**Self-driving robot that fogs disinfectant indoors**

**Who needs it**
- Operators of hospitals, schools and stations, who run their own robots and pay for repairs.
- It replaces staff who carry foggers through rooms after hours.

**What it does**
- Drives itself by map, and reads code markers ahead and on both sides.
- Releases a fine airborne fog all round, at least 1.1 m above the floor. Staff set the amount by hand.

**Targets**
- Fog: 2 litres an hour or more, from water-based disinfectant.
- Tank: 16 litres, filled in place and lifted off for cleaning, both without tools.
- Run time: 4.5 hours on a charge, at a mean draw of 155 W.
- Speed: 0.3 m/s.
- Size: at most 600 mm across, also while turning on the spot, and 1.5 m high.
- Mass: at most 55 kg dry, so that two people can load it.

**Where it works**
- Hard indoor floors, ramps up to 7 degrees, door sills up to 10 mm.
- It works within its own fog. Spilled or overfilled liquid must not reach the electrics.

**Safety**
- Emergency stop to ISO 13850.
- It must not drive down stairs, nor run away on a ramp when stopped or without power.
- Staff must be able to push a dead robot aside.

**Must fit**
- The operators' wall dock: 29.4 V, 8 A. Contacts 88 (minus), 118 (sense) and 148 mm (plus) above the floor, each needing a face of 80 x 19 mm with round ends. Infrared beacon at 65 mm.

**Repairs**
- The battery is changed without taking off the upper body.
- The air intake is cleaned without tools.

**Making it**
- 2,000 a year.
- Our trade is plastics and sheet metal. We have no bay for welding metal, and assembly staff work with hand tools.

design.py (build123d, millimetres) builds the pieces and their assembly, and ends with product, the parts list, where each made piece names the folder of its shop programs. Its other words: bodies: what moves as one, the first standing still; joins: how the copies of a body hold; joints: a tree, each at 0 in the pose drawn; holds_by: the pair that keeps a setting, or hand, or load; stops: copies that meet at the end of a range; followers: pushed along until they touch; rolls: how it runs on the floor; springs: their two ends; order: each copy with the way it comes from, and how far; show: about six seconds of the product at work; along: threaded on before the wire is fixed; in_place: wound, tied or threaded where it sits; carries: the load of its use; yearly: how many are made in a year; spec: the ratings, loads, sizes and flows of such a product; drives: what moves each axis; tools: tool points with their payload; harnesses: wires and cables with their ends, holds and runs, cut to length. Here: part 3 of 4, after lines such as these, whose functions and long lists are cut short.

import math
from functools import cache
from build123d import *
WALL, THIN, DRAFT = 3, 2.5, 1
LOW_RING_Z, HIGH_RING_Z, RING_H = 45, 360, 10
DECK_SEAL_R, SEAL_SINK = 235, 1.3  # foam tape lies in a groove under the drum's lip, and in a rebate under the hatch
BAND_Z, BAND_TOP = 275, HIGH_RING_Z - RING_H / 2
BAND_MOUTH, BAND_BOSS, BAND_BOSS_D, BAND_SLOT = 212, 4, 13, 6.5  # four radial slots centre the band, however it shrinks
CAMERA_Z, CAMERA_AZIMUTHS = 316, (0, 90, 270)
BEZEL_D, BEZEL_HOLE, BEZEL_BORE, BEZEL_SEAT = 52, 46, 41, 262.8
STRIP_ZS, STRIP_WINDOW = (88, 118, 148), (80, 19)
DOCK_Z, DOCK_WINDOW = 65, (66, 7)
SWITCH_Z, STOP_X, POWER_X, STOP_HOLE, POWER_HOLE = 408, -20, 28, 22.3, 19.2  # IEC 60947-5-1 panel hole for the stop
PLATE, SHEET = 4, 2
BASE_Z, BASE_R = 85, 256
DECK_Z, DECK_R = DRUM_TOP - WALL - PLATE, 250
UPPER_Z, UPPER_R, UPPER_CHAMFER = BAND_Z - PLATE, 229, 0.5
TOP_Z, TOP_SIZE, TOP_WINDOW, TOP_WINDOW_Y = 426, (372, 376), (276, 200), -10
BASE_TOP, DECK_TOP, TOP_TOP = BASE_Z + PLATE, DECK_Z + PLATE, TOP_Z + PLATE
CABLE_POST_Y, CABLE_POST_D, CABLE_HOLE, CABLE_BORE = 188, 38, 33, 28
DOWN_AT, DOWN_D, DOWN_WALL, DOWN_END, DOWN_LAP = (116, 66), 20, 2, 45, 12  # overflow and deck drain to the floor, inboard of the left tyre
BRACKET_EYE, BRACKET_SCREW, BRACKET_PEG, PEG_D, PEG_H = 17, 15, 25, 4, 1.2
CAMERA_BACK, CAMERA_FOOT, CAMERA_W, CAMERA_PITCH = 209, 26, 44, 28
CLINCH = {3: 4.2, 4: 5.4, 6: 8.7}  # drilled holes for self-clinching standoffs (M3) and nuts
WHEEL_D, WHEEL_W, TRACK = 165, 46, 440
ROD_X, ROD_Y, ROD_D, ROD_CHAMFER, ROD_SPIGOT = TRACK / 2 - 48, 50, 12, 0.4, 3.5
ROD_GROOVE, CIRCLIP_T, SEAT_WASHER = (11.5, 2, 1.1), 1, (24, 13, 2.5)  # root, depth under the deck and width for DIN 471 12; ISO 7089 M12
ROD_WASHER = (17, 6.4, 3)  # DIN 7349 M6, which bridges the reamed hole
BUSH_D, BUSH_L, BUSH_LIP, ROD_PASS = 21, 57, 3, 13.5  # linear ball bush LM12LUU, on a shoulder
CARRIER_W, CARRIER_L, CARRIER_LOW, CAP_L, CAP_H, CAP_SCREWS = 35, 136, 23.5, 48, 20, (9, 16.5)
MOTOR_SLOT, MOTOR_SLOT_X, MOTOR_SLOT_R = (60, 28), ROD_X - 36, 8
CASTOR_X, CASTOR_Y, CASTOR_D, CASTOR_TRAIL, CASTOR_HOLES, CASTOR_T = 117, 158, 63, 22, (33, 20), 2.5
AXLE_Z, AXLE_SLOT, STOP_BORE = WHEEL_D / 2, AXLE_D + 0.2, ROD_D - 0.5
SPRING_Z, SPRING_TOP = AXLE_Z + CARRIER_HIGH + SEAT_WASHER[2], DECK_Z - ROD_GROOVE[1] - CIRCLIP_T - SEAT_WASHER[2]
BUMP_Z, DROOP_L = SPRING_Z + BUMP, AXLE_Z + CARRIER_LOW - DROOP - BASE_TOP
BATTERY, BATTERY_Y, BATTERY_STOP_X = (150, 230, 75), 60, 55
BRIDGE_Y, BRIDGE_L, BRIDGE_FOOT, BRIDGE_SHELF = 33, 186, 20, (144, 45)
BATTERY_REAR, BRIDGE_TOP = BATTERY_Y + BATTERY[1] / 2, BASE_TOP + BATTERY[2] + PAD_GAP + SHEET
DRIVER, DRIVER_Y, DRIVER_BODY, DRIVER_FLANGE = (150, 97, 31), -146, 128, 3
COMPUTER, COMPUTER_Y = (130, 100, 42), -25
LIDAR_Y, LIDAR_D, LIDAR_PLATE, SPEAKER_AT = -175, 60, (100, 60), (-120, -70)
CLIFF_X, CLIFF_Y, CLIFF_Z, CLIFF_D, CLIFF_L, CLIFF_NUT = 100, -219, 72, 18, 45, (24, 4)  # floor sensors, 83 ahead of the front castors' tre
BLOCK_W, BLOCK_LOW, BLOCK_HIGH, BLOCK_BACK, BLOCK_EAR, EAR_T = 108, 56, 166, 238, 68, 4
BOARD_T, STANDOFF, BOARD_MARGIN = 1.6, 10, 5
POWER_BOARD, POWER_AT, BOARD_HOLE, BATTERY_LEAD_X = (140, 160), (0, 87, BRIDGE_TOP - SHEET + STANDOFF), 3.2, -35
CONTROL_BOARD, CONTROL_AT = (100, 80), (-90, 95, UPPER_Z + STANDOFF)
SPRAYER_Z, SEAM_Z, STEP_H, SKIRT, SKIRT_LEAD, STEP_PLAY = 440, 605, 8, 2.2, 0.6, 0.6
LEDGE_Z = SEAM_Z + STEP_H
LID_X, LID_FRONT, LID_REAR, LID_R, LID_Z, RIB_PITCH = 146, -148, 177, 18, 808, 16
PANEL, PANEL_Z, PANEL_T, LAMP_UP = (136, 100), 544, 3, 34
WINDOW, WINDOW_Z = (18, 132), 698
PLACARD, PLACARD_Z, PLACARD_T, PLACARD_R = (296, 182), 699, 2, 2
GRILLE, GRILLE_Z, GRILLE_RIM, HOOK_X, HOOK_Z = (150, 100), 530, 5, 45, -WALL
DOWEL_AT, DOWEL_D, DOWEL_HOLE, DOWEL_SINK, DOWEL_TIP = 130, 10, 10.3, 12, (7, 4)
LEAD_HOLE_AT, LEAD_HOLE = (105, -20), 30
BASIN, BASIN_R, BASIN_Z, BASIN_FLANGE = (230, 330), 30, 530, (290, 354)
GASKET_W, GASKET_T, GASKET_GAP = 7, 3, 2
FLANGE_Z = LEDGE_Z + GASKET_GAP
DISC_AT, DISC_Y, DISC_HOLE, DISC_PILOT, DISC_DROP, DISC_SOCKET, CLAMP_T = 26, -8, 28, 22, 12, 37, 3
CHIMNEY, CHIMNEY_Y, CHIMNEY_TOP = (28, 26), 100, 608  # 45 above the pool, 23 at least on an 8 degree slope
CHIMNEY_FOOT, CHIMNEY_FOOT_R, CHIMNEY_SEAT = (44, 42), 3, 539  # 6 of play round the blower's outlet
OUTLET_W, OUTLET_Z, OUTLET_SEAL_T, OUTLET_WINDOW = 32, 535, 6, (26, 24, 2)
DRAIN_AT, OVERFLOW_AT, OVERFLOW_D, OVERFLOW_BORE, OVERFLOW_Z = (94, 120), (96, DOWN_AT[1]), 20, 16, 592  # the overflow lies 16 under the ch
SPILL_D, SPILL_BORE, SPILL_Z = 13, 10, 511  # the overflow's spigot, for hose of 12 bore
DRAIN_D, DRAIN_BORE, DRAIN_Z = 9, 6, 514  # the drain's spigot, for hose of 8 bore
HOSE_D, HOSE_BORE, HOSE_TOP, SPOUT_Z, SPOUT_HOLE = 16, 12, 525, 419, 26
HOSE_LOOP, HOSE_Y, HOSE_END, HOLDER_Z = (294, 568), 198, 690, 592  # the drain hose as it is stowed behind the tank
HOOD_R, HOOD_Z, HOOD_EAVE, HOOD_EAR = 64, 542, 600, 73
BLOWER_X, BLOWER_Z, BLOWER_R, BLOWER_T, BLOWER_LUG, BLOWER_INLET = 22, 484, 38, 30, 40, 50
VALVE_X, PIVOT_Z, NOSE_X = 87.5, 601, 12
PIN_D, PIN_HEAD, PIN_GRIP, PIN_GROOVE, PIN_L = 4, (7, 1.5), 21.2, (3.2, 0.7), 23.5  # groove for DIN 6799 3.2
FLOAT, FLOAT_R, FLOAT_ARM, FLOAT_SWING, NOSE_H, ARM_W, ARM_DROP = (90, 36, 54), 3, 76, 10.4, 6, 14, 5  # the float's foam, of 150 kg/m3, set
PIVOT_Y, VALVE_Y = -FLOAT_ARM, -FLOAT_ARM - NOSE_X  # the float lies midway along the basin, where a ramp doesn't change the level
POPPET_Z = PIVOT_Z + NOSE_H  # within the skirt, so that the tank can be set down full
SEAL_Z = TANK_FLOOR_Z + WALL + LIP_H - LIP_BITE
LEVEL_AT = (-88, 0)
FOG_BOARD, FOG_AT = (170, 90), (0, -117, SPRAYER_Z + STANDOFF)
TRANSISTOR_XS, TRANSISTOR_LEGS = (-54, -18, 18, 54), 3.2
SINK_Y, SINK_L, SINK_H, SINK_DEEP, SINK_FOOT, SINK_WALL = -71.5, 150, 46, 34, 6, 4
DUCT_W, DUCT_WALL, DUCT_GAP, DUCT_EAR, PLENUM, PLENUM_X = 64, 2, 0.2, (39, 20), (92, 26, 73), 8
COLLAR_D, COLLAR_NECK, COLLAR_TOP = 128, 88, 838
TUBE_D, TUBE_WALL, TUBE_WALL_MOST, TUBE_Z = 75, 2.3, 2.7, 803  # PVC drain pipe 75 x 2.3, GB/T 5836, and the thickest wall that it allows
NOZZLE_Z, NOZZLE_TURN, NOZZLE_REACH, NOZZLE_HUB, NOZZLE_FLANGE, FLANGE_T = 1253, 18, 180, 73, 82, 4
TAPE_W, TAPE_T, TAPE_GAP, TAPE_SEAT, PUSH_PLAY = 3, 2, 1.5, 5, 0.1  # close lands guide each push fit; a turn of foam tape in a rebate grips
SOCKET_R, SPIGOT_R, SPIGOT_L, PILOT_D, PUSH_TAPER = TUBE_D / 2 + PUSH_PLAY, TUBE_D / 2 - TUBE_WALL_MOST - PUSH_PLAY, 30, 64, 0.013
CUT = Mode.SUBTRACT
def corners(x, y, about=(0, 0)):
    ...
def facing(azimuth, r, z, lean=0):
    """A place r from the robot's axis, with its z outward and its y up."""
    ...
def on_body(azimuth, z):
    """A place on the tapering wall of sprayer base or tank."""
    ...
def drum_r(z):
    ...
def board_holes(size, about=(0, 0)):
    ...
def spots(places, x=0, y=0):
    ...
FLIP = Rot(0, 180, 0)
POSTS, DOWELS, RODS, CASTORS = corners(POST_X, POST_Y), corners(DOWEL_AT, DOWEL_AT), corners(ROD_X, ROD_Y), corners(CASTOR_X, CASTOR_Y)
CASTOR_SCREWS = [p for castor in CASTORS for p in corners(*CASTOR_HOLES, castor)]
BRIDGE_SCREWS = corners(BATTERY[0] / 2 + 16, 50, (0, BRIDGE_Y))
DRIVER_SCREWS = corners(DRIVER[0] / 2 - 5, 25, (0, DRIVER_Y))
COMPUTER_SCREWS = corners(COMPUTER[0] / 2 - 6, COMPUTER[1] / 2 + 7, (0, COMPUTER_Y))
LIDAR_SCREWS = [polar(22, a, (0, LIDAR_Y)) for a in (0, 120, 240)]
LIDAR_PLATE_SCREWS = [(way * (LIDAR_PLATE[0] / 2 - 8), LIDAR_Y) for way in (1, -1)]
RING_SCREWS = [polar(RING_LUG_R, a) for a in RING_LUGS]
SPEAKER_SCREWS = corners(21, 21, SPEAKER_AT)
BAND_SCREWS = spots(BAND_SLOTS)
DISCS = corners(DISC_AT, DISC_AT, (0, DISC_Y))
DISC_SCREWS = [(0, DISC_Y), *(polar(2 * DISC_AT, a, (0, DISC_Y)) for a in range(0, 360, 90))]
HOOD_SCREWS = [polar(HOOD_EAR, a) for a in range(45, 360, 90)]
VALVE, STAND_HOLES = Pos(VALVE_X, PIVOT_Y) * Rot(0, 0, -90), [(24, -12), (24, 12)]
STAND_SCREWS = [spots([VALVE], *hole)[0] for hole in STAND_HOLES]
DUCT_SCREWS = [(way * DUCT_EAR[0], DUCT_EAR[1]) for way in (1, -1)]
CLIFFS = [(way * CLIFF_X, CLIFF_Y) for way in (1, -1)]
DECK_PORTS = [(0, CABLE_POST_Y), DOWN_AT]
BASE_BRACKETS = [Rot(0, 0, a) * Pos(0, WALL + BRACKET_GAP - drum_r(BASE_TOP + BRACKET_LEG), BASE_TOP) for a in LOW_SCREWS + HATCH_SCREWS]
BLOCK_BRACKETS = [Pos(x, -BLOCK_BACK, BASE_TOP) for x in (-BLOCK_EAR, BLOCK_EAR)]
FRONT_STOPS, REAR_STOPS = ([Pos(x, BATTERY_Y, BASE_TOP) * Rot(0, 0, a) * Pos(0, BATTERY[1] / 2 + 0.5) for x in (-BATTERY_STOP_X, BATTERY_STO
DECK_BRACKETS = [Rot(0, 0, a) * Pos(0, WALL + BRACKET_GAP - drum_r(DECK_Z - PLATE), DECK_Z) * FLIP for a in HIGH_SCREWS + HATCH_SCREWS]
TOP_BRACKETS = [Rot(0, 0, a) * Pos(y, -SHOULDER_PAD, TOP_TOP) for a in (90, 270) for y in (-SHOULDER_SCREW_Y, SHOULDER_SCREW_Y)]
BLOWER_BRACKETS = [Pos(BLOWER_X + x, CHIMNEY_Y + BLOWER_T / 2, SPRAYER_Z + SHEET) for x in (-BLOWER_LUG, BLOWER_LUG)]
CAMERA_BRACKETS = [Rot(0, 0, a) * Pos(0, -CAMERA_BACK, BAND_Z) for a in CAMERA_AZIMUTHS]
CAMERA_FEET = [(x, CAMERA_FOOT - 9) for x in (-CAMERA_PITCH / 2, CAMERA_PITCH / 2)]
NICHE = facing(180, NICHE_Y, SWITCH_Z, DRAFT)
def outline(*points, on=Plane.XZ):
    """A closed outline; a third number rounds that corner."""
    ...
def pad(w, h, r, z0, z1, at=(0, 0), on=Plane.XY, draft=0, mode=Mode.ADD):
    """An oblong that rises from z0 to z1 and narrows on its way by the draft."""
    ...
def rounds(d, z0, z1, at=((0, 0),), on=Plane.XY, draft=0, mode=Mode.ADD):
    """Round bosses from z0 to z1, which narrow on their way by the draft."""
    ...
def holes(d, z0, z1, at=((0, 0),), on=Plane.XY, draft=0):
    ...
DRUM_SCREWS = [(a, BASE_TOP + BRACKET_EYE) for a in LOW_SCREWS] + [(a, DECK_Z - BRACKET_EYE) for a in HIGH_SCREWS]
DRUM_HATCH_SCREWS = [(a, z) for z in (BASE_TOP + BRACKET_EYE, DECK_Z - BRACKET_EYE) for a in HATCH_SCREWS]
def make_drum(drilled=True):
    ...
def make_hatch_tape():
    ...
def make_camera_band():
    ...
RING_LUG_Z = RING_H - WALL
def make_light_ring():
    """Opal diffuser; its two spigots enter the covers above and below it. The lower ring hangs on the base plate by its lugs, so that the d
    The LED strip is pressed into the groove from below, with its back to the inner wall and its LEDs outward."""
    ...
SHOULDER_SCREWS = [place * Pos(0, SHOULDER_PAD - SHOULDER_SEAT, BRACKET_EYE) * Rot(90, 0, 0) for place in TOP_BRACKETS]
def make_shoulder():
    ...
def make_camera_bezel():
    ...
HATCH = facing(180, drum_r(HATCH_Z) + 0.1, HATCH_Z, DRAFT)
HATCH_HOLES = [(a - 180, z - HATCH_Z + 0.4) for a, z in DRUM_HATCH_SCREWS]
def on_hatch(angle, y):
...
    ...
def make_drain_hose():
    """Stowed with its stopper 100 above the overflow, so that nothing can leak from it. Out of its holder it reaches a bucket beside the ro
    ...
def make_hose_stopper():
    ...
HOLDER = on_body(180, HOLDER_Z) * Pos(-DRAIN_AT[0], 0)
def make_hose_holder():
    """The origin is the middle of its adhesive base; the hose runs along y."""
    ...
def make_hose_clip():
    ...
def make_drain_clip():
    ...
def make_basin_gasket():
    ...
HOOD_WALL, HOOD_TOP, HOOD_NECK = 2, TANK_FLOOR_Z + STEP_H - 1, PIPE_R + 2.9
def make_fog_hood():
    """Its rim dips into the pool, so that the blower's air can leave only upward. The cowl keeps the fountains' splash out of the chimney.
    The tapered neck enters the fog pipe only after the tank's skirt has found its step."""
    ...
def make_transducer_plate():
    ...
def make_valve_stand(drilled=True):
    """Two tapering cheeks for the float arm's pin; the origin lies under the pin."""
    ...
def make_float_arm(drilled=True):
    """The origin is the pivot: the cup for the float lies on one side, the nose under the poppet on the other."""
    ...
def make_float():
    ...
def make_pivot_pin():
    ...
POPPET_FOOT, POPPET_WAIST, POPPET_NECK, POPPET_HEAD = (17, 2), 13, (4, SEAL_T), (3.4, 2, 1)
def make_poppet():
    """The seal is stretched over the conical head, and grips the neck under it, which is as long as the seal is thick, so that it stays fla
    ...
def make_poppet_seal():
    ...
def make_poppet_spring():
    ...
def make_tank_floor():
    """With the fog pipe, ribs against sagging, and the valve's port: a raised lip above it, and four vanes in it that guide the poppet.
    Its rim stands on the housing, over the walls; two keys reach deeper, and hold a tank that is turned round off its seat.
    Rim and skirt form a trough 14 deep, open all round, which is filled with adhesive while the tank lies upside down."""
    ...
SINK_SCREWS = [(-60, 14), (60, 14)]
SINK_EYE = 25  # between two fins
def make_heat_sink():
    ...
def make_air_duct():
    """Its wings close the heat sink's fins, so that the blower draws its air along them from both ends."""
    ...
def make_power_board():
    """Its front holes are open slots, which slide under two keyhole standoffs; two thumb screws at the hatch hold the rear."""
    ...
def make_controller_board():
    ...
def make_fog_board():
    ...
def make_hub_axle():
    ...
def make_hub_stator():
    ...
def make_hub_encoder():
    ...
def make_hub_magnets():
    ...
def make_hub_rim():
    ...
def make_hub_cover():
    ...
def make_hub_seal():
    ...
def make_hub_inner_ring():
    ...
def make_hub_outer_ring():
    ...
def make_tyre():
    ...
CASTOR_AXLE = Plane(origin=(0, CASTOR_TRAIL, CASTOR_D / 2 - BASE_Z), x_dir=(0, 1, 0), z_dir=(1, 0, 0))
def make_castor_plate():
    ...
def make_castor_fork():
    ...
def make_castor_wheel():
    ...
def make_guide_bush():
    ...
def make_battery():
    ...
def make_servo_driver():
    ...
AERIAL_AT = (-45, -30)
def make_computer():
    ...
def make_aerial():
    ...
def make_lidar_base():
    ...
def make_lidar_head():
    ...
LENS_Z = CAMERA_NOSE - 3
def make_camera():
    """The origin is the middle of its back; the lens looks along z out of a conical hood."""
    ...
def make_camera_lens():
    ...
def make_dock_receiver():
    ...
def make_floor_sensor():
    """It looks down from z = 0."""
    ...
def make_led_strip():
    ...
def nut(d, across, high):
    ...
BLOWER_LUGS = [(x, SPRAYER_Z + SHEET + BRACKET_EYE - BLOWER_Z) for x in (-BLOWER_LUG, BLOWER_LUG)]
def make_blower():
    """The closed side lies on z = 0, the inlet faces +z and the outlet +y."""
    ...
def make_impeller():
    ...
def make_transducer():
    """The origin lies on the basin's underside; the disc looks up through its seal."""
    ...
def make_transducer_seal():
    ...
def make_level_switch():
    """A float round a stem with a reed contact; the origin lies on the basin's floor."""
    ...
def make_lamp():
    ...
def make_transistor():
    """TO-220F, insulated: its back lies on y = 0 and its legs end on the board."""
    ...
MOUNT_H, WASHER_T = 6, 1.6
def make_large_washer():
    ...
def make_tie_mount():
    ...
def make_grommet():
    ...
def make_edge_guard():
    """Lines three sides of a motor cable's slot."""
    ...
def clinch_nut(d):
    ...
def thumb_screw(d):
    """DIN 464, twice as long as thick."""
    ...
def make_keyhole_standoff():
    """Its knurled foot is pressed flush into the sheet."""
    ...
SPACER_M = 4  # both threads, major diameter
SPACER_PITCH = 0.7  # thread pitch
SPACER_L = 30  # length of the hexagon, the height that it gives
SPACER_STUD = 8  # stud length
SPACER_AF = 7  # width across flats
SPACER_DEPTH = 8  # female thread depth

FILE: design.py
def make_spacer_standoff():
    up, down = (Align.CENTER, Align.CENTER, Align.MIN), (Align.CENTER, Align.CENTER, Align.MAX)
    with BuildPart() as standoff:
        Cylinder(0.59 * SPACER_AF, SPACER_L, align=up)
        chamfer(standoff.edges().filter_by(GeomType.CIRCLE), 0.08 * SPACER_AF)  # turned ends, which cut the hexagon's corners
        with BuildSketch():
            RegularPolygon(SPACER_AF / 2, 6, major_radius=False, rotation=30)
        extrude(amount=SPACER_L, mode=Mode.INTERSECT)
        with Locations((0, 0, SPACER_L)):
            Cylinder(SPACER_M / 2, SPACER_DEPTH, align=down, mode=Mode.SUBTRACT)  # female thread, at its major diameter
        Cylinder(SPACER_M / 2 - 0.65 * SPACER_PITCH, 1.5 * SPACER_PITCH, align=down)  # undercut
        with Locations((0, 0, -1.5 * SPACER_PITCH)):
            Cylinder(SPACER_M / 2, SPACER_STUD - 1.5 * SPACER_PITCH, align=down)  # stud
        chamfer(standoff.edges().group_by(Axis.Z)[0], 0.6 * SPACER_PITCH)
    return standoff.part

def make_rod_circlip():
    r = ROD_GROOVE[0] / 2
    with BuildPart() as ring:
        rounds(2 * r + 2.9, 0, CIRCLIP_T, [(0, 0.35)])
        pad(10, 4.4, 1, 0, CIRCLIP_T, (0, -r - 0.2))
        holes(2 * r, 0, CIRCLIP_T)
        pad(3.3, 2 * r, 0, 0, CIRCLIP_T, (0, -r), mode=CUT)
        holes(1.7, 0, CIRCLIP_T, [(x, -6.5) for x in (-3.3, 3.3)])
    return ring.part


def o_ring(bore, cord):
    with BuildPart() as ring:
        Torus((bore + cord) / 2, cord / 2)
    return ring.part


def make_dowel_ring():
    with BuildPart() as ring:
        with BuildSketch(Plane.XZ), Locations((DOWEL_D / 2, 0)):
            Circle(0.4)
        revolve(axis=Axis.Z, revolution_arc=337)
    return ring.part


def make_pivot_clip():
    with BuildPart() as clip:
        add(sleeve(7, PIN_GROOVE[0], 0, 0.6))
        pad(7, 2.7, 0, 0, 0.6, (3.5, 0), mode=CUT)
    return clip.part


def tape(r):
    """One turn with its bore at r, before it is squeezed."""
    return sleeve(2 * (r + TAPE_T), 2 * r, 0, TAPE_W)


@cache
def screw(name):
    """The origin lies under the head, and the shank points to -z."""
    standard, size = name.split()
    d, length = map(float, size.lstrip("M").split("x"))
    head, high, crown, key = {("ISO7380", 4): (7.6, 2.2, 3.4, 2.5), ("ISO7380", 6): (10.5, 3.3, 5, 4), ("ISO4762", 6): (10, 6, 9, 5),
                              ("ISO7380", 3): (5.7, 1.65, 2.6, 2), ("TAPPING", 3.5): (6.6, 2.9, 4.5, 0)}[standard, d]
    point = (0.1 * d, 0.8 * d) if standard == "TAPPING" else (0.4 * d, 0.1 * d)
    brim = {"ISO7380": 0.3, "ISO4762": 0.9}.get(standard, 0.5) * high
    with BuildPart() as bolt:
        revolve(outline((0, -length), (point[0], -length), (d / 2, point[1] - length), (d / 2, 0), (head / 2, 0), (head / 2, brim), (crown / 2, high), (0, high)), Axis.Z)
        with BuildSketch(Plane.XY.offset(high)):
            if key:
                RegularPolygon(key / 2, 6, major_radius=False)
            else:
                Rectangle(0.9 * d, 0.7)
                Rectangle(0.7, 0.9 * d)
        extrude(amount=-0.6 * high, mode=CUT)
    return bolt.part


# Catalogue units, as their data sheets give them: stop button, power switch, potentiometer and loudspeaker

ESTOP_D = 22  # threaded body in the hole
ESTOP_COLLAR = 29.5  # collar diameter
ESTOP_COLLAR_H = 11  # collar height
ESTOP_HEAD = 40  # mushroom head diameter
ESTOP_HEAD_H = 19  # head height
ESTOP_RISE = 39  # head's top above the panel, without a key
ESTOP_TRAVEL = 5  # travel to the latch
ESTOP_KEY_D = 0  # lock barrel in the head, 0 for twist release
ESTOP_PANEL = 2  # panel thickness that it is drawn for
ESTOP_MAX_PANEL = 5  # thickest panel
ESTOP_NUT = 29  # fixing ring diameter
ESTOP_NUT_H = 6  # fixing ring height
ESTOP_DEEP = 47  # depth behind the panel's front, without solder tabs
ESTOP_BLOCK_W = 10  # width of one contact block
ESTOP_BLOCK_L = 38  # length of the contact blocks
ESTOP_BLOCKS = 1  # contact blocks side by side
ESTOP_SCREW = 5.5  # head of a terminal screw, turned from behind (0: solder tabs)
ESTOP_TERM_W = 0  # solder tab's width (0: screw terminals)
ESTOP_TERM_T = 0  # solder tab's thickness
ESTOP_TERM_L = 0  # solder tab's length


def make_estop_body():
    with BuildPart() as body:
        Cylinder(ESTOP_COLLAR / 2, ESTOP_COLLAR_H, align=(Align.CENTER, Align.CENTER, Align.MIN))
        fillet(body.edges().group_by(Axis.Z)[-1], 1.2)
        Cylinder(ESTOP_D / 2, ESTOP_MAX_PANEL + ESTOP_NUT_H + 2, rotation=(180, 0, 0), align=(Align.CENTER, Align.CENTER, Align.MIN))
        with Locations((0, 0, ESTOP_COLLAR_H)):
            Cylinder(0.41 * ESTOP_D + 0.15, 2 * ESTOP_TRAVEL + 2, mode=Mode.SUBTRACT)  # the head's stem slides here
    return body.part


def make_estop_head():
    with BuildPart() as head:
        with Locations((0, 0, ESTOP_RISE - ESTOP_HEAD_H / 2)):
            Cylinder(ESTOP_HEAD / 2, ESTOP_HEAD_H)
        fillet(head.edges().group_by(Axis.Z)[-1], 0.5 * ESTOP_HEAD_H)
        fillet(head.edges().group_by(Axis.Z)[0], 1.5)
        with Locations((0, 0, ESTOP_COLLAR_H - 0.8)):
            Cylinder(0.41 * ESTOP_D, ESTOP_RISE - ESTOP_COLLAR_H - 2, align=(Align.CENTER, Align.CENTER, Align.MIN))
        if ESTOP_KEY_D:
            with Locations((0, 0, ESTOP_RISE - 1)):
                Cylinder(ESTOP_KEY_D / 2, 5, align=(Align.CENTER, Align.CENTER, Align.MIN))
            with Locations((0, 0, ESTOP_RISE + 4)):
                Box(2, 0.55 * ESTOP_KEY_D, 6, mode=Mode.SUBTRACT)  # keyway
        else:
            with BuildSketch(Plane.XY.offset(ESTOP_RISE)):  # arrows that show the way to turn
                for a in (0, 120, 240):
                    SlotArc(CenterArc((0, 0), 0.19 * ESTOP_HEAD, a, 60), 0.035 * ESTOP_HEAD)
                    with Locations(Location((0.19 * ESTOP_HEAD * math.cos(math.radians(a)), 0.19 * ESTOP_HEAD * math.sin(math.radians(a)), 0), (0, 0, a + 30))):
                        RegularPolygon(0.07 * ESTOP_HEAD, 3)
            extrude(amount=-0.7, mode=Mode.SUBTRACT)
    return head.part


def make_estop_nut():
    with BuildPart() as nut:
        with Locations((0, 0, -ESTOP_PANEL - ESTOP_NUT_H / 2)):
            Cylinder(ESTOP_NUT / 2, ESTOP_NUT_H)
            with PolarLocations(ESTOP_NUT / 2, 12):
                Cylinder(0.05 * ESTOP_NUT, ESTOP_NUT_H, mode=Mode.SUBTRACT)
            Cylinder(ESTOP_D / 2, ESTOP_NUT_H, mode=Mode.SUBTRACT)
    return nut.part


def make_estop_contacts():
    top = -ESTOP_MAX_PANEL - ESTOP_NUT_H - 2
    with BuildPart() as contacts:
        with Locations((0, 0, top - 3)):
            Box(ESTOP_COLLAR, ESTOP_COLLAR, 6)  # coupling on the body's end
        fillet(contacts.edges().filter_by(Axis.Z), 2)
        with Locations((0, 0, (top - 6 - ESTOP_DEEP) / 2)):
            with GridLocations(ESTOP_BLOCK_W, 0, ESTOP_BLOCKS, 1):
                Box(ESTOP_BLOCK_W - 0.3, ESTOP_BLOCK_L, ESTOP_DEEP + top - 6)
        if ESTOP_SCREW:
            with GridLocations(ESTOP_BLOCK_W, ESTOP_BLOCK_L, ESTOP_BLOCKS, 2):
                with Locations((0, 0, 8 - ESTOP_DEEP)):
                    Box(4.5, 12, 4.5, mode=Mode.SUBTRACT)  # the wire goes in at the block's end
            with GridLocations(ESTOP_BLOCK_W, ESTOP_BLOCK_L - 10, ESTOP_BLOCKS, 2):
                with Locations((0, 0, -ESTOP_DEEP)):
                    Cylinder(ESTOP_SCREW / 2 + 0.5, 6, mode=Mode.SUBTRACT)
                with Locations((0, 0, 2.2 - ESTOP_DEEP)):
                    Cylinder(ESTOP_SCREW / 2, 2.4)  # terminal screw, sunk
                with Locations((0, 0, 1 - ESTOP_DEEP)):
                    Box(ESTOP_SCREW, 1, 1.6, mode=Mode.SUBTRACT)
        else:
            with Locations((0, 0, -ESTOP_DEEP - ESTOP_TERM_L / 2)):
                with GridLocations(ESTOP_BLOCK_W, ESTOP_BLOCK_L - 1.6 * ESTOP_TERM_W, ESTOP_BLOCKS, 2):
                    Box(ESTOP_TERM_W, ESTOP_TERM_T, ESTOP_TERM_L)
    return contacts.part


ONOFF_BARREL = 19  # barrel thread, major diameter
ONOFF_HEAD = 22  # head diameter
ONOFF_HEAD_H = 2  # head height
ONOFF_BUTTON = 14.5  # button diameter
ONOFF_RAISE = 0.3  # how far the button stands above the head
ONOFF_TRAVEL = 2.5  # button travel
ONOFF_THREAD_L = 16  # threaded length behind the panel's front
ONOFF_DEPTH = 30  # depth behind the panel's front, without the tabs
ONOFF_TABS = [[-4.75, 0], [0, 0], [4.75, 0]]  # tabs' places, x and y
ONOFF_TAB_L = 7  # tab length
ONOFF_NUT = 22  # nut across flats
ONOFF_PANEL = 2  # panel thickness for which the nut is drawn
ONOFF_RING = []  # diameter of the light ring, on lit sizes


def make_onoff_body():
    with BuildPart() as body:
        with Locations((0, 0, ONOFF_HEAD_H / 2)):
            Cylinder(ONOFF_HEAD / 2, ONOFF_HEAD_H)
        chamfer(body.edges().sort_by(Axis.Z)[-1], 0.8)
        with Locations((0, 0, -ONOFF_THREAD_L / 2)):
            Cylinder(ONOFF_BARREL / 2, ONOFF_THREAD_L)
        with Locations((0, 0, -ONOFF_DEPTH / 2)):
            Cylinder(ONOFF_BARREL / 2 - 1, ONOFF_DEPTH)  # plastic switch block
        with Locations(*[(x, y, -ONOFF_DEPTH - ONOFF_TAB_L / 2) for x, y in ONOFF_TABS]):
            Box(0.5, 2.2 if ONOFF_BARREL < 14 else 2.8, ONOFF_TAB_L)
        with Locations(*[Location((x, y, -ONOFF_DEPTH - ONOFF_TAB_L + 2), (0, 90, 0)) for x, y in ONOFF_TABS]):
            Cylinder(0.6, 1, mode=Mode.SUBTRACT)
        for ring in ONOFF_RING:  # light ring round the button
            with Locations((0, 0, ONOFF_HEAD_H)):
                Cylinder(ring / 2, 0.5, mode=Mode.SUBTRACT)
        with Locations((0, 0, ONOFF_HEAD_H - 2.6 - ONOFF_TRAVEL)):
            Cylinder(ONOFF_BUTTON / 2 + 0.1, 9, align=(Align.CENTER, Align.CENTER, Align.MIN), mode=Mode.SUBTRACT)
    return body.part


def make_onoff_button():
    with BuildPart() as button:
        with Locations((0, 0, ONOFF_HEAD_H - 2.5)):
            Cylinder(ONOFF_BUTTON / 2, 2.5 + ONOFF_RAISE, align=(Align.CENTER, Align.CENTER, Align.MIN))
        fillet(button.edges().sort_by(Axis.Z)[-1], 0.25)
    return button.part


def make_onoff_nut():
    with BuildPart() as nut:
        with BuildSketch(Plane.XY.offset(-ONOFF_PANEL)):
            RegularPolygon(ONOFF_NUT / 2, 6, major_radius=False)
            Circle(ONOFF_BARREL / 2 + 0.04, mode=Mode.SUBTRACT)
        extrude(amount=-3)
    return nut.part


POT_D = 16.5  # body diameter
POT_DEPTH = 8.5  # body depth behind the panel
POT_BUSH = 7  # bush thread, major diameter
POT_BUSH_L = 7  # bush length from the panel's back
POT_SHAFT = 6  # shaft diameter
POT_LEN = 20  # shaft's end from the panel's back
POT_FLATS = [[4.5, 10]]  # flat on a D shaft: thickness left, length
POT_SPLINES = []  # teeth round a splined, split shaft
POT_SPLINE_L = 0  # length of the splines and the split
POT_NUT = 10  # nut across flats
POT_PANEL = 2  # panel thickness for which the nut is drawn
POT_TAB_Y = 7.8  # locating tab, from the shaft's axis along x
POT_LUG = 5  # lug spacing
POT_REACH = 17.5  # lug ends from the shaft's axis
POT_REAR_LUGS = []  # x of the built-in switch's lugs


def make_pot_body():
    with BuildPart() as body:
        with Locations((0, 0, -POT_DEPTH / 2)):
            Cylinder(POT_D / 2, POT_DEPTH)
        fillet(body.edges().sort_by(Axis.Z)[0], 0.8)
        with Locations((0, -POT_REACH / 2 + 2.5, -2.6)):  # the track's board, with the lugs riveted on
            Box(3 * POT_LUG - 1, POT_REACH - 5, 1.4)
        with Locations(*[(x, -POT_REACH / 2, -3.55) for x in (-POT_LUG, 0, POT_LUG)]):
            Box(2.2, POT_REACH, 0.5)
        with Locations(*[(x, 1 - POT_REACH, -3.55) for x in (-POT_LUG, 0, POT_LUG)]):
            Cylinder(0.6, 1, mode=Mode.SUBTRACT)
        for x in POT_REAR_LUGS:  # lugs of the built-in switch
            with Locations((x, 0, -POT_DEPTH - 2.5)):
                Box(2.2, 0.5, 5)
        with Locations((0, 0, POT_BUSH_L / 2)):
            Cylinder(POT_BUSH / 2, POT_BUSH_L)
        chamfer(body.edges().sort_by(Axis.Z)[-1], 0.3)
        with Locations((POT_TAB_Y, 0, 0.5)):
            Box(0.9, 2.4, 2)  # bent from the front plate
        with Locations((0, 0, -1.5)):
            Cylinder(POT_SHAFT / 2 + 0.06, POT_BUSH_L + 2, align=(Align.CENTER, Align.CENTER, Align.MIN), mode=Mode.SUBTRACT)
    return body.part


def make_pot_shaft():
    with BuildPart() as shaft:
        with Locations((0, 0, POT_LEN / 2 - 0.7)):
            Cylinder(POT_SHAFT / 2, POT_LEN + 1.4)
        chamfer(shaft.edges().sort_by(Axis.Z)[-1], 0.5)
        for thick, length in POT_FLATS:
            with Locations((0, thick - POT_SHAFT / 2 + 5, POT_LEN - length / 2)):
                Box(10, 10, length, mode=Mode.SUBTRACT)
        for teeth in POT_SPLINES:
            with Locations((0, 0, POT_LEN - POT_SPLINE_L / 2)):
                Box(1, 10, POT_SPLINE_L, mode=Mode.SUBTRACT)  # the split lets the knob spring on
                with PolarLocations(POT_SHAFT / 2, teeth, start_angle=180 / teeth):
                    Box(0.5, 0.4, POT_SPLINE_L, mode=Mode.SUBTRACT)
    return shaft.part


def make_pot_nut():
    with BuildPart() as nut:
        with BuildSketch(Plane.XY.offset(POT_PANEL)):
            Circle(POT_NUT / 2 + 0.8)  # washer
        extrude(amount=0.5)
        with BuildSketch(Plane.XY.offset(POT_PANEL + 0.5)):
            RegularPolygon(POT_NUT / 2, 6, major_radius=False)
        extrude(amount=2)
        with Locations((0, 0, POT_PANEL)):
            Cylinder(POT_BUSH / 2 + 0.03, 10, mode=Mode.SUBTRACT)
    return nut.part


SPEAKER_W = 52  # frame's width, both ways
SPEAKER_DEEP = 32  # depth behind the flange
SPEAKER_CUT = 48  # cut-out
SPEAKER_PITCH = 42  # between the screw holes, both ways
SPEAKER_HOLE = 3.4  # screw hole
SPEAKER_TRAY = 18  # basket depth
SPEAKER_MAG = 40  # magnet diameter
SPEAKER_MAG_T = 8  # magnet thickness
SPEAKER_MAG_ID = 20  # magnet's hole
SPEAKER_PLATE = 3  # thickness of each steel plate at the magnet


def make_speaker_frame():
    a, b = SPEAKER_CUT / 2 - 1.5, min(SPEAKER_MAG / 2 + 3, SPEAKER_CUT / 2 - 2)
    with BuildPart() as frame:
        with BuildSketch(Plane.XZ):  # 0.8 mm sheet, pressed to a bowl
            with BuildLine():
                Polyline((0, -SPEAKER_TRAY), (b, -SPEAKER_TRAY), (a + 0.9, 0), (a + 0.9, 0.8), (a, 0.8), (b - 0.9, -SPEAKER_TRAY + 0.8), (0, -SPEAKER_TRAY + 0.8), close=True)
            make_face()
        revolve(axis=Axis.Z)
        with PolarLocations((a + b) / 2, 4):
            with Locations((0, 0, -SPEAKER_TRAY * 0.48)):
                Box(12, SPEAKER_CUT * 0.42, SPEAKER_TRAY * 0.5, mode=Mode.SUBTRACT)  # windows behind the cone
        with BuildSketch():
            with BuildSketch(mode=Mode.PRIVATE) as rounds:
                Circle(SPEAKER_W / 2)
                with GridLocations(SPEAKER_PITCH, SPEAKER_PITCH, 2, 2):
                    Circle(SPEAKER_HOLE)
            make_hull(rounds.sketch.edges())
            Circle(a, mode=Mode.SUBTRACT)
            with GridLocations(SPEAKER_PITCH, SPEAKER_PITCH, 2, 2):
                Circle(SPEAKER_HOLE / 2, mode=Mode.SUBTRACT)
        extrude(amount=0.8)
        with Locations((0, 0, -SPEAKER_TRAY), (0, 0, -SPEAKER_TRAY - SPEAKER_PLATE - SPEAKER_MAG_T)):
            Cylinder(SPEAKER_MAG / 2 - 1, SPEAKER_PLATE, align=(Align.CENTER, Align.CENTER, Align.MAX))
        with Locations((0, 0, -SPEAKER_TRAY)):
            Cylinder(SPEAKER_MAG_ID / 2 - 2, SPEAKER_DEEP - SPEAKER_TRAY, align=(Align.CENTER, Align.CENTER, Align.MAX))  # the pole
    return frame.part


def make_speaker_magnet():
    with BuildPart() as magnet:
        with Locations((0, 0, -SPEAKER_TRAY - SPEAKER_PLATE)):
            Cylinder(SPEAKER_MAG / 2, SPEAKER_MAG_T, align=(Align.CENTER, Align.CENTER, Align.MAX))
            Cylinder(SPEAKER_MAG_ID / 2, SPEAKER_MAG_T, align=(Align.CENTER, Align.CENTER, Align.MAX), mode=Mode.SUBTRACT)
        chamfer(magnet.edges().filter_by(GeomType.CIRCLE), 0.5)
    return magnet.part


def make_speaker_cone():
    a, c, low, roll = SPEAKER_CUT / 2 - 1.5, SPEAKER_MAG_ID / 2 - 1.4, -SPEAKER_TRAY + 2.5, 0.08 * SPEAKER_W
    with BuildPart() as cone:
        with BuildSketch(Plane.XZ):  # edge, half-round roll, cone and dust cap: one curve drawn twice, 0.4 mm apart
            with BuildLine():
                for z in (0.8, 1.2):
                    Line((a + 1.5, z), (a - 0.5, z))
                    ThreePointArc((a - 0.5, z), (a - 0.5 - roll / 2, z + 0.35 * roll), (a - 0.5 - roll, z))
                    Line((a - 0.5 - roll, z), (c, low + z))
                    ThreePointArc((c, low + z), (c / 2, low + z + 0.26 * c), (0, low + z + 0.35 * c))
                Line((a + 1.5, 0.8), (a + 1.5, 1.2))
                Line((0, low + 0.35 * c + 0.8), (0, low + 0.35 * c + 1.2))
            make_face()
        revolve(axis=Axis.Z)
        with BuildSketch(Plane.XY.offset(0.8)):  # the card ring that holds the edge down
            Circle(SPEAKER_W / 2 - 0.5)
            Circle(a + 0.5, mode=Mode.SUBTRACT)
            with GridLocations(SPEAKER_PITCH, SPEAKER_PITCH, 2, 2):
                Circle(SPEAKER_HOLE, mode=Mode.SUBTRACT)
        extrude(amount=1.2)
    return cone.part


def make_speaker_terminals():
    inner = SPEAKER_MAG / 2 - 0.9
    long = min(SPEAKER_CUT / 2 - 0.8, SPEAKER_MAG / 2 + 8) - inner  # so that the tags pass the cut-out
    with BuildPart() as terminals:
        with Locations((0, -inner, -SPEAKER_TRAY)):
            Box(10, 2.8, 1, align=(Align.CENTER, Align.MAX, Align.MAX))  # fibre board under the bowl's floor
        with Locations((-3, -inner, -SPEAKER_TRAY - 1), (3, -inner, -SPEAKER_TRAY - 1)):
            Box(2.4, long, 0.5, align=(Align.CENTER, Align.MAX, Align.MAX))
    return terminals.part

# Where the copies stand

def at(points, z, turn=Location()):
    return [Pos(p[0], p[1], z) * turn for p in points]


def each(places, piece):
    return [place * piece for place in places]


ABOVE, BELOW, FRONT, REAR = [0, 0, 1], [0, 0, -1], [0, -1, 0], [0, 1, 0]
WHEELS = [(1, "left", 1), (2, "right", -1)]
SIDES = [Rot(0, 0, 0), Rot(0, 0, 180)]
CARRIERS = [side * Pos(ROD_X, 0, AXLE_Z) for side in SIDES]
HUBS = [side * Pos(TRACK / 2, 0, AXLE_Z) * Rot(0, 90, 0) for side in SIDES]
HUB_BEARINGS = [hub * Pos(0, 0, z) for hub in HUBS for z in (-17, 11)]
SPRING_SEATS = [seat for z in (SPRING_Z - SEAT_WASHER[2], SPRING_TOP) for seat in at(RODS, z)]
CAMERAS = [facing(a, CAMERA_BACK, CAMERA_Z) for a in CAMERA_AZIMUTHS]
RINGS = [Pos(0, 0, LOW_RING_Z), Pos(0, 0, HIGH_RING_Z)]
LED_STRIPS = [RINGS[0] * Rot(0, 0, 180), RINGS[1]]
STOP, POWER, KNOB = NICHE * Pos(STOP_X, 0) * Rot(0, 0, -90), NICHE * Pos(POWER_X, 0), on_body(0, PANEL_Z)
BLOWER = Pos(BLOWER_X, CHIMNEY_Y) * facing(0, -BLOWER_T / 2, BLOWER_Z)
NOZZLE = Pos(0, 0, NOZZLE_Z) * Rot(0, 0, NOZZLE_TURN)
DRIVER_AT, COMPUTER_AT, LIDAR_AT = Pos(0, DRIVER_Y, BASE_Z - DRIVER_FLANGE), Pos(0, COMPUTER_Y, BAND_Z), Pos(0, LIDAR_Y, DECK_Z)
FLOOR_TOP, BASIN_UNDER = SPRAYER_Z + SHEET, BASIN_Z - THIN
CLAMP_Z = BASIN_UNDER - DISC_DROP - CLAMP_T
FOOT_SCREW = Pos(0, BRACKET_SCREW, SHEET)
PADS = [Pos(0, BATTERY_Y, BRIDGE_TOP - SHEET) * FLIP,
        *(Pos(way * (BRIDGE_W / 2 - SHEET), BATTERY_Y, BASE_TOP + BATTERY[2] / 2) * Rot(0, -way * 90, 0) for way in (1, -1))]
SPEAKER = Pos(*SPEAKER_AT, UPPER_Z) * Rot(180, 0, 0)
PIN = VALVE * Pos(0, 10.4, PIVOT_Z) * Rot(90, 0, 0)
POWER_HOLES = board_holes(POWER_BOARD, POWER_AT)

# Cable tie mounts: what each is stuck to, and its place; the bundle runs along the place's y
TIES = {"charge": ("Battery bridge-1", Pos(-64, -30, BRIDGE_TOP)), "drive": ("Battery bridge-1", Pos(62, -30, BRIDGE_TOP)),
        **{side: ("Battery bridge-1", facing(way * 90, BRIDGE_W / 2, 148) * Pos(way * -44, 0) * Rot(0, 0, way * 55)) for _, side, way in WHEELS},
        "front": ("Lidar deck-1", Pos(0, -60, DECK_Z) * FLIP), "middle": ("Lidar deck-1", Pos(0, 35, DECK_Z) * FLIP), "rear": ("Lidar deck-1", Pos(0, 125, DECK_Z) * FLIP),
        "upper": ("Upper deck-1", Pos(0, 144, BAND_Z)), "speaker": ("Upper deck-1", Pos(SPEAKER_AT[0], 20, BAND_Z)),
        "riser": ("Upper deck-1", Pos(82, 60, BAND_Z)), "light": ("Upper deck-1", Pos(-70, 180, BAND_Z) * Rot(0, 0, -45)),
        "lead": ("Sprayer floor-1", Pos(LEAD_HOLE_AT[0], -70, FLOOR_TOP)), "blower": ("Sprayer floor-1", Pos(-96, 10, FLOOR_TOP))}

USES = {
    "Angle bracket": {"base": BASE_BRACKETS + BLOCK_BRACKETS + FRONT_STOPS, "battery": REAR_STOPS, "deck": DECK_BRACKETS, "top": TOP_BRACKETS, "blower": BLOWER_BRACKETS},
    "Tie mount": {name: [place] for name, (_, place) in TIES.items()},
    "Rod washer": {"base": at(RODS, BASE_Z, FLIP), "deck": at(RODS, DECK_TOP)},
    "Standoff": {name: at(points, spot[2] - STANDOFF) for name, points, spot in (
        ("power", POWER_HOLES[2:], POWER_AT), ("control", board_holes(CONTROL_BOARD, CONTROL_AT), CONTROL_AT), ("fog", board_holes(FOG_BOARD, FOG_AT), FOG_AT))},
    "Screw M3x6": {"control": at(board_holes(CONTROL_BOARD, CONTROL_AT), CONTROL_AT[2] + BOARD_T),
                   "fog": at(board_holes(FOG_BOARD, FOG_AT), FOG_AT[2] + BOARD_T),
                   "speaker": at(SPEAKER_SCREWS, UPPER_Z - 0.8, FLIP)},
    "Screw M3x8": {**{f"camera {n}": [place * Pos(x, 0, -SHEET) * FLIP for x, _ in CAMERA_FEET] for n, place in enumerate(CAMERAS, 1)},
                   "transistors": at([(x, SINK_Y - 2.7) for x in TRANSISTOR_XS], FLOOR_TOP + SINK_EYE, Rot(90, 0, 0))},
    "Screw M4x6": {"base": [place * FOOT_SCREW for place in BASE_BRACKETS + BLOCK_BRACKETS + FRONT_STOPS],
                   "deck": [place * FOOT_SCREW for place in DECK_BRACKETS],
                   "top": [place * FOOT_SCREW for place in TOP_BRACKETS],
                   "blower": [place * FOOT_SCREW for place in BLOWER_BRACKETS],
                   "duct": at(DUCT_SCREWS, FLOOR_TOP + DUCT_WALL),
                   "lidar": at(LIDAR_PLATE_SCREWS, DECK_Z - SHEET, FLIP),
                   "bridge": at(BRIDGE_SCREWS, BASE_TOP + SHEET),
                   "computer": at(COMPUTER_SCREWS, BAND_Z + SHEET),
                   "cameras": [place * Pos(x, y, SHEET) for place in CAMERA_BRACKETS for x, y in CAMERA_FEET]},
    "Screw M4x8": {"drum": [facing(a, drum_r(z) + 0.04, z) for a, z in DRUM_SCREWS],
                   "band": at(BAND_SCREWS, BAND_Z + BAND_BOSS),
                   "block": [place * Pos(0, -EAR_T, BRACKET_EYE) * Rot(90, 0, 0) for place in BLOCK_BRACKETS],
                   "driver": at(DRIVER_SCREWS, BASE_Z - DRIVER_FLANGE, FLIP),
                   "lidar": at(LIDAR_SCREWS, DECK_Z - SHEET, FLIP),
                   "ring": at(RING_SCREWS, LOW_RING_Z + RING_LUG_Z, FLIP),
                   "sink": at([(x, SINK_Y + y) for x, y in SINK_SCREWS], SPRAYER_Z, FLIP),
                   "blower": [BLOWER * Pos(x, y, 4) for x, y in BLOWER_LUGS]},
    "Screw M4x10": {"hatch": [facing(a, math.hypot(*spots([HATCH * on_hatch(*hole)])[0]) + 0.05, z) for (a, z), hole in zip(DRUM_HATCH_SCREWS, HATCH_HOLES)],
                    "shoulder": SHOULDER_SCREWS},
    "Screw M6x12": {"castors": at(CASTOR_SCREWS, BASE_Z - CASTOR_T, FLIP), "base": at(RODS, BASE_Z - ROD_WASHER[2], FLIP), "deck": at(RODS, DECK_TOP + ROD_WASHER[2])},
    "Screw M6x16": {"base": at(POSTS, BASE_Z, FLIP), "top": at(POSTS, TOP_TOP), "basin": at(DOWELS, FLANGE_Z + THIN + WASHER_T)},
    "Screw M6x30": {side: [carrier * Pos(x, y, -CAP_H) * FLIP for x, y in corners(*CAP_SCREWS)] for side, carrier in zip(("left", "right"), CARRIERS)},
    "Tapping screw": {"discs": at(DISC_SCREWS, CLAMP_Z, FLIP), "hood": at(HOOD_SCREWS, HOOD_Z + HOOD_WALL), "stand": at(STAND_SCREWS, HOOD_Z + THIN)},
}


def places_of(piece):
    return [place for places in USES[piece].values() for place in places]


def used(piece, *uses):
    """The copies of a much-used piece that serve these uses."""
    return [f"{piece}-{n}" for n, use in enumerate((use for use, places in USES[piece].items() for _ in places), 1) if use in uses]


def outward(place):
    return list(Plane(place).z_dir)


if __name__ == "__main__":
    assembly = Compound(children=[
        Pos(0, 0, BASE_Z) * make_base_plate(),  # Base plate-1
        Pos(0, 0, DECK_Z) * make_lidar_deck(),  # Lidar deck-1
        Pos(0, 0, UPPER_Z) * make_upper_deck(),  # Upper deck-1
        Pos(0, 0, TOP_Z) * make_top_plate(),  # Top plate-1
        *each(at(POSTS, BASE_TOP), make_lower_post()),  # Lower post
        *each(at(POSTS, DECK_TOP), make_slot_post()),  # Slot post
        *each(at(POSTS, BAND_Z), make_upper_post()),  # Upper post
        Pos(0, CABLE_POST_Y, DECK_TOP) * make_cable_post(),  # Cable post-1
        Pos(*DOWN_AT) * make_deck_drain(),  # Deck drain-1
        Pos(*DOWN_AT) * make_overflow_funnel(),  # Overflow funnel-1
        *each([Pos(*port, z) for port, z in zip(DECK_PORTS, (DECK_TOP, DECK_Z - GASKET_T))], make_deck_gasket()),  # Deck gasket
        Pos(0, LIDAR_Y, DECK_TOP) * make_lidar_seal(),  # Lidar seal-1
        Pos(0, 0, DECK_TOP) * sleeve(2 * (DECK_SEAL_R + TAPE_W), 2 * DECK_SEAL_R, 0, TAPE_T),  # Deck tape-1
        *each(places_of("Angle bracket"), make_angle_bracket()),  # Angle bracket
        *each(at(CASTOR_SCREWS, BASE_TOP), clinch_nut(6)),  # Clinch nut M6
        *each(at(CASTORS, BASE_Z), make_castor_plate()),  # Castor plate
        *each(at(CASTORS, BASE_Z), make_castor_fork()),  # Castor fork
        *each(at(CASTORS, BASE_Z, CASTOR_AXLE.location), make_castor_wheel()),  # Castor wheel
        *each(at(RODS, BASE_TOP), make_guide_rod()),  # Guide rod
        *each(at(RODS, BASE_TOP), make_droop_stop()),  # Droop stop
        *each(at(RODS, BUMP_Z), make_bump_stop()),  # Bump stop
        *each(at(RODS, SPRING_Z), make_wheel_spring()),  # Wheel spring
        *each(CARRIERS, make_wheel_carrier()),  # Wheel carrier
        *each(CARRIERS, make_axle_cap()),  # Axle cap
        *each(at(RODS, AXLE_Z + CARRIER_LOW + BUSH_LIP), make_guide_bush()),  # Guide bush
        *each(SPRING_SEATS, sleeve(*SEAT_WASHER[:2], 0, SEAT_WASHER[2])),  # Seat washer
        *each(at(RODS, SPRING_TOP + SEAT_WASHER[2]), make_rod_circlip()),  # Rod circlip
        *each(places_of("Rod washer"), sleeve(*ROD_WASHER[:2], 0, ROD_WASHER[2])),  # Rod washer
        *each(HUBS, make_hub_axle()),  # Hub axle
        *each(HUBS, make_hub_stator()),  # Hub stator
        *each(HUBS, make_hub_encoder()),  # Hub encoder
        *each(HUBS, make_hub_magnets()),  # Hub magnets
        *each(HUBS, make_hub_rim()),  # Hub rim
        *each(HUBS, make_hub_cover()),  # Hub cover
        *each(HUBS, make_hub_seal()),  # Hub seal
        *each(HUB_BEARINGS, make_hub_inner_ring()),  # Hub bearing inner
        *each(HUB_BEARINGS, make_hub_outer_ring()),  # Hub bearing outer
        *each(HUBS, make_tyre()),  # Tyre

        *each([side * Pos(MOTOR_SLOT_X, 0, BASE_Z) for side in SIDES], make_edge_guard()),  # Edge guard
        Pos(0, BATTERY_Y, BASE_TOP) * make_battery(),  # Battery-1
        *each([place * FOOT_SCREW for place in REAR_STOPS], thumb_screw(4)),  # Thumb screw
        *each(PADS, make_battery_pad()),  # Battery pad
        Pos(0, BRIDGE_Y, BASE_TOP) * make_battery_bridge(),  # Battery bridge-1
        Pos(POWER_AT) * make_power_board(),  # Power board-1
        *each(at(POWER_HOLES[:2], POWER_AT[2] - STANDOFF), make_keyhole_standoff()),  # Keyhole standoff
        *each(at(POWER_HOLES[2:], POWER_AT[2] + BOARD_T), thumb_screw(3)),  # Board thumb screw
        DRIVER_AT * make_servo_driver(),  # Servo driver-1
        *each(at(CLIFFS, CLIFF_Z), make_floor_sensor()),  # Floor sensor
        *each(at(CLIFFS, BASE_TOP) + at(CLIFFS, BASE_Z, FLIP), nut(CLIFF_D, *CLIFF_NUT)),  # Sensor nut
        Location() * make_contact_block(),  # Contact block-1
        *each([Pos(0, 0, z) for z in STRIP_ZS], make_charging_strip()),  # Charging strip
        Pos(0, 0, DOCK_Z) * make_dock_receiver(),  # Dock receiver-1
        LIDAR_AT * Pos(0, 0, -SHEET) * make_lidar_plate(),  # Lidar plate-1
        LIDAR_AT * make_lidar_base(),  # Lidar base-1
        LIDAR_AT * make_lidar_head(),  # Lidar head-1
        COMPUTER_AT * make_computer(),  # Computer-1
        COMPUTER_AT * Pos(*AERIAL_AT, COMPUTER[2]) * make_aerial(),  # Aerial-1
        Pos(CONTROL_AT) * make_controller_board(),  # Controller board-1
        SPEAKER * make_speaker_frame(),  # Loudspeaker-1
        SPEAKER * make_speaker_magnet(),  # Loudspeaker magnet-1
        SPEAKER * make_speaker_cone(),  # Loudspeaker cone-1
        SPEAKER * make_speaker_terminals(),  # Loudspeaker terminals-1
        *each(CAMERA_BRACKETS, make_camera_bracket()),  # Camera bracket
        *each(CAMERAS, make_camera()),  # Camera
        *each([place * Pos(0, 0, LENS_Z) for place in CAMERAS], make_camera_lens()),  # Camera lens
        *each([facing(a, BEZEL_SEAT, CAMERA_Z) for a in CAMERA_AZIMUTHS], make_camera_bezel()),  # Camera bezel
        Location() * make_drum(),  # Drum-1
        HATCH * make_hatch(),  # Hatch-1
        Location() * make_hatch_tape(),  # Hatch tape-1
        Location() * make_camera_band(),  # Camera band-1
        Location() * make_shoulder(),  # Shoulder-1
        *each(RINGS, make_light_ring()),  # Light ring
        *each(at(RING_SCREWS, BASE_Z, FLIP), make_spacer_standoff()),  # Ring spacer
        *each(LED_STRIPS, make_led_strip()),  # LED strip
        STOP * make_estop_body(),  # Stop button-1
        STOP * make_estop_head(),  # Stop head-1
        STOP * Pos(0, 0, ESTOP_PANEL - WALL) * make_estop_nut(),  # Stop nut-1
        STOP * make_estop_contacts(),  # Stop contacts-1
        POWER * make_onoff_body(),  # Power switch-1
        POWER * make_onoff_button(),  # Power button-1
        POWER * Pos(0, 0, ONOFF_PANEL - WALL) * make_onoff_nut(),  # Power nut-1
        Pos(0, 0, SPRAYER_Z) * make_sprayer_floor(),  # Sprayer floor-1
        Pos(*LEAD_HOLE_AT, SPRAYER_Z) * make_grommet(),  # Grommet-1
        *each(at(spots(BLOWER_BRACKETS, 0, BRACKET_SCREW) + DUCT_SCREWS, SPRAYER_Z, FLIP), clinch_nut(4)),  # Clinch nut M4
        *each(at(DOWELS, TOP_TOP), make_dowel()),  # Dowel
        *each(at(DOWELS, TOP_Z + 0.43), make_dowel_ring()),  # Dowel ring
        *each(at(DOWELS, FLOOR_TOP), make_sprayer_post()),  # Sprayer post
        Location() * make_sprayer_housing(),  # Sprayer housing-1
        Location() * make_flashing(),  # Flashing-1
        on_body(180, GRILLE_Z) * make_air_grille(),  # Air grille-1
        on_body(180, GRILLE_Z) * make_air_filter(),  # Air filter-1
        KNOB * make_knob_panel(),  # Knob panel-1
        KNOB * make_pot_body(),  # Potentiometer-1
        KNOB * Rot(0, 0, 180) * make_pot_shaft(),  # Potentiometer shaft-1
        KNOB * Pos(0, 0, PANEL_T - POT_PANEL) * make_pot_nut(),  # Potentiometer nut-1
        KNOB * Pos(0, 0, PANEL_T + 0.7) * make_knob(),  # Knob-1
        KNOB * Pos(0, LAMP_UP, -1) * make_lamp(),  # Level lamp-1
        Pos(FOG_AT) * make_fog_board(),  # Fog board-1
        Pos(0, SINK_Y, FLOOR_TOP) * make_heat_sink(),  # Heat sink-1
        *each(at([(x, SINK_Y) for x in TRANSISTOR_XS], FOG_AT[2] + BOARD_T), make_transistor()),  # Transistor
        Pos(0, 0, FLOOR_TOP) * make_air_duct(),  # Air duct-1
        BLOWER * make_blower(),  # Blower-1
        BLOWER * make_impeller(),  # Impeller-1
        Location() * make_basin(),  # Basin-1
        Pos(0, CHIMNEY_Y, CHIMNEY_SEAT - OUTLET_SEAL_T) * make_blower_gasket(),  # Blower gasket-1
        Pos(*OVERFLOW_AT, SPOUT_Z) * make_overflow_hose(),  # Overflow hose-1
        Pos(DRAIN_AT[0], 0) * make_drain_hose(),  # Drain hose-1
        Pos(DRAIN_AT[0], HOSE_Y, HOSE_END) * make_hose_stopper(),  # Hose stopper-1
        HOLDER * make_hose_holder(),  # Hose holder-1
        Pos(*OVERFLOW_AT, SPILL_Z + 2) * make_hose_clip(),  # Hose clip-1
        Pos(*DRAIN_AT, DRAIN_Z + 2) * make_drain_clip(),  # Drain clip-1
        Pos(0, 0, LEDGE_Z) * make_basin_gasket(),  # Basin gasket-1
        *each(at(DOWELS, FLANGE_Z + THIN), make_large_washer()),  # Basin washer
        *each(at(DISCS, BASIN_UNDER), make_transducer()),  # Transducer
        *each(at(DISCS, BASIN_UNDER), make_transducer_seal()),  # Transducer seal
        Pos(0, 0, CLAMP_Z) * make_transducer_plate(),  # Transducer plate-1
        Pos(*LEVEL_AT, BASIN_Z) * make_level_switch(),  # Level switch-1
        Pos(*LEVEL_AT, BASIN_Z + 0.8) * o_ring(8, 2),  # Level seal-1
        Pos(*LEVEL_AT, BASIN_UNDER) * FLIP * nut(8, 13, 7),  # Level nut-1
        Location() * make_fog_hood(),  # Fog hood-1
        VALVE * Pos(0, 0, HOOD_Z) * make_valve_stand(),  # Valve stand-1
        PIN * make_pivot_pin(),  # Pivot pin-1
        PIN * Pos(0, 0, PIN_GRIP + 0.05) * make_pivot_clip(),  # Pivot clip-1
        VALVE * Pos(0, 0, PIVOT_Z) * make_float_arm(),  # Float arm-1
        VALVE * Pos(-FLOAT_ARM, 0, PIVOT_Z + 4 - FLOAT[2]) * make_float(),  # Float-1
        Location() * make_tank(),  # Tank-1
        Location() * make_tank_floor(),  # Tank floor-1
        Pos(VALVE_X, VALVE_Y, POPPET_Z) * make_poppet(),  # Poppet-1
        Pos(VALVE_X, VALVE_Y, POPPET_Z + POPPET_FOOT[1]) * make_poppet_spring(),  # Poppet spring-1
        Pos(VALVE_X, VALVE_Y, SEAL_Z) * make_poppet_seal(),  # Poppet seal-1
        on_body(0, WINDOW_Z) * make_level_window(),  # Level window-1
        on_body(90, PLACARD_Z) * make_placard(),  # Placard-1
        Pos(0, 0, LID_Z) * make_left_lid(),  # Left lid-1
        Pos(0, 0, LID_Z) * make_right_lid(),  # Right lid-1
        Location() * make_collar(),  # Collar-1
        Pos(0, 0, TUBE_Z) * make_mist_tube(),  # Mist tube-1
        Pos(0, 0, COLLAR_TOP - TAPE_SEAT) * tape(TUBE_D / 2 + TAPE_GAP - TAPE_T),  # Tube tape-1
        NOZZLE * Pos(0, 0, TAPE_SEAT - SPIGOT_L - TAPE_W) * tape(TUBE_D / 2 - TUBE_WALL - TAPE_GAP),  # Nozzle tape-1
        NOZZLE * make_nozzle_foot(),  # Nozzle foot-1
        NOZZLE * make_nozzle_body(),  # Nozzle body-1
        NOZZLE * make_nozzle_cover(),  # Nozzle cover-1
        *each(places_of("Tie mount"), make_tie_mount()),  # Tie mount
        *each(places_of("Standoff"), sleeve(CLINCH[3], 3, 0, STANDOFF)),  # Standoff
        *each(places_of("Screw M3x6"), screw("ISO7380 M3x6")),  # Screw M3x6
        *each(places_of("Screw M3x8"), screw("ISO7380 M3x8")),  # Screw M3x8
        *each(places_of("Screw M4x6"), screw("ISO7380 M4x6")),  # Screw M4x6
        *each(places_of("Screw M4x8"), screw("ISO7380 M4x8")),  # Screw M4x8
        *each(places_of("Screw M4x10"), screw("ISO7380 M4x10")),  # Screw M4x10
        *each(places_of("Screw M6x12"), screw("ISO7380 M6x12")),  # Screw M6x12
        *each(places_of("Screw M6x16"), screw("ISO7380 M6x16")),  # Screw M6x16
        *each(places_of("Screw M6x30"), screw("ISO4762 M6x30")),  # Screw M6x30
        *each(places_of("Tapping screw"), screw("TAPPING 3.5x13")),  # Tapping screw
    ])


# Wiring
#
# Rails:
#   VBAT    battery, 25.2 V, 25 A fuse in the pack; charged from the strips through F4 (10 A) and relay K2, which the dock's own 29.4 V closes
#   VM      VBAT through F1 (10 A) and stop relay K1 (16 A), to the servo driver: 1 A cruising, 4 A on an 8 degree slope, 12 A for seconds at a threshold
#   VSPRAY  VBAT through F2 (7.5 A) and stop relay K3 (16 A), to the fog board: 5 A; there each disc has a 2 A fuse of its own, and the 24 V blower one of 0.5 A and a dropping resistor
#   +12V    3 A converter on the power board, behind F3 (3 A) and the power switch: 2.5 A for computer, controller, light rings and relay coils
#   +5V     from the computer, for lidar (0.4 A) and cameras (0.2 A each)
# Loads and senders:
#   hub motors and their encoders   servo driver, by the motors' own cables, the power board and the driver leads; the controller commands it over CAN, in the trunk
#   wheel brakes                    relays K4 to K7 short the motors' phases whenever they have no power: about 0.15 m/s at most down an 8 degree slope
#   stop button                     in series with the coils of K1 and K3 to K8, by the trunk: it cuts wheels and atomizer, and brakes
#   lidar, cameras                  computer, by the trunk and the cameras' USB leads
#   floor sensors                   the servo driver's two stop inputs and its 5 V, by their own leads: no floor, or a broken lead, halts forward travel
#   dock receiver, dock strip       controller inputs, by the charge harness, the power board and the trunk
#   light rings                     one transistor on the controller: the upper by its lead, the lower by the trunk and the charge harness
#   loudspeaker                     amplifier on the controller, by its lead
#   four transducers                one oscillator each on the fog board, by their own leads
#   blower, level switch, knob      fog board, by the blower and panel harnesses

def end(copy, by, place, **more):
    """A harness's end at a place: it leaves along z, and its pins count along x."""
    return {"on": copy, "by": by, "at": list(place.position), "out": outward(place), "row": list(Plane(place).x_dir), **more}


def plugged(copy, place, socket, **more):
    return end(copy, socket[0], place * socket[1], **more)


def header(board, ref, **more):
    return {"board": f"{board} board-1", "ref": ref, **more}


def inline(by, x, out, mate):
    """Half of a plug pair between chassis and sprayer, under the window of the top plate."""
    return {"by": by, "at": [LEAD_HOLE_AT[0] + x, LEAD_HOLE_AT[1], TOP_Z - 42], "out": out, "row": REAR, "mates": mate}


def ties(**bundles):
    """Cable ties on these mounts, round bundles so thick."""
    return {name: {"tie": used("Tie mount", name)[0], "at": list((TIES[name][1] * Pos(0, 0, MOUNT_H + d / 2 + 0.2)).position), "along": list(Plane(TIES[name][1]).y_dir)}
            for name, d in bundles.items()}


def wires(a, b, *cores, first=1):
    """One wire for each net, size and current, from pin to pin."""
    return [[net, f"{a}.{first + n}", f"{b}.{1 + n}", size, amps] for n, (net, size, amps) in enumerate(cores)]


def sprayer_feed(board, plus):
    """From a board's header to its half of the XT30 pair, whose pin 1 is marked minus."""
    return [[plus, f"{board}.1", "feed.2", "AWG18 red", 5], ["GND", f"{board}.2", "feed.1", "AWG18 black", 5]]


def covered(cover, *via):
    return {"via": list(via), "cover": cover}


def cable(kind, d, a, b, *cores):
    return {"kind": kind, "d": d, "from": a, "to": b, "cores": [[net, str(n), str(n), colour, amps] for n, (net, colour, amps) in enumerate(cores, 1)]}


INWARD = Rot(-90, 0, 0)
RING_WIRES = ("+12V", "AWG24 red", 0.35), ("RING", "AWG24 blue", 0.35)
SPRAYER_SIGNALS = ("FOG_ON", "AWG24 yellow", 0.01), ("LOW_LIQUID", "AWG24 green", 0.01), ("GND", "AWG24 black", 0.01)
LINK_SIGNALS = {"RUN": ("orange", 0.2), "PRECHARGE": ("yellow", 0.02), "VSENSE": ("green", 0.01), "DOCKED": ("violet", 0.01), "STOP_OK": ("grey", 0.01),
                "RING": ("blue", 0.35), "IR": ("white", 0.01), "LIVE": ("brown", 0.01)}
ENCODER_CORES = {"ENC_5V": "red", "ENC_GND": "black", "ENC_A": "white", "ENC_B": "grey", "HALL_U": "orange", "HALL_V": "brown", "HALL_W": "violet"}
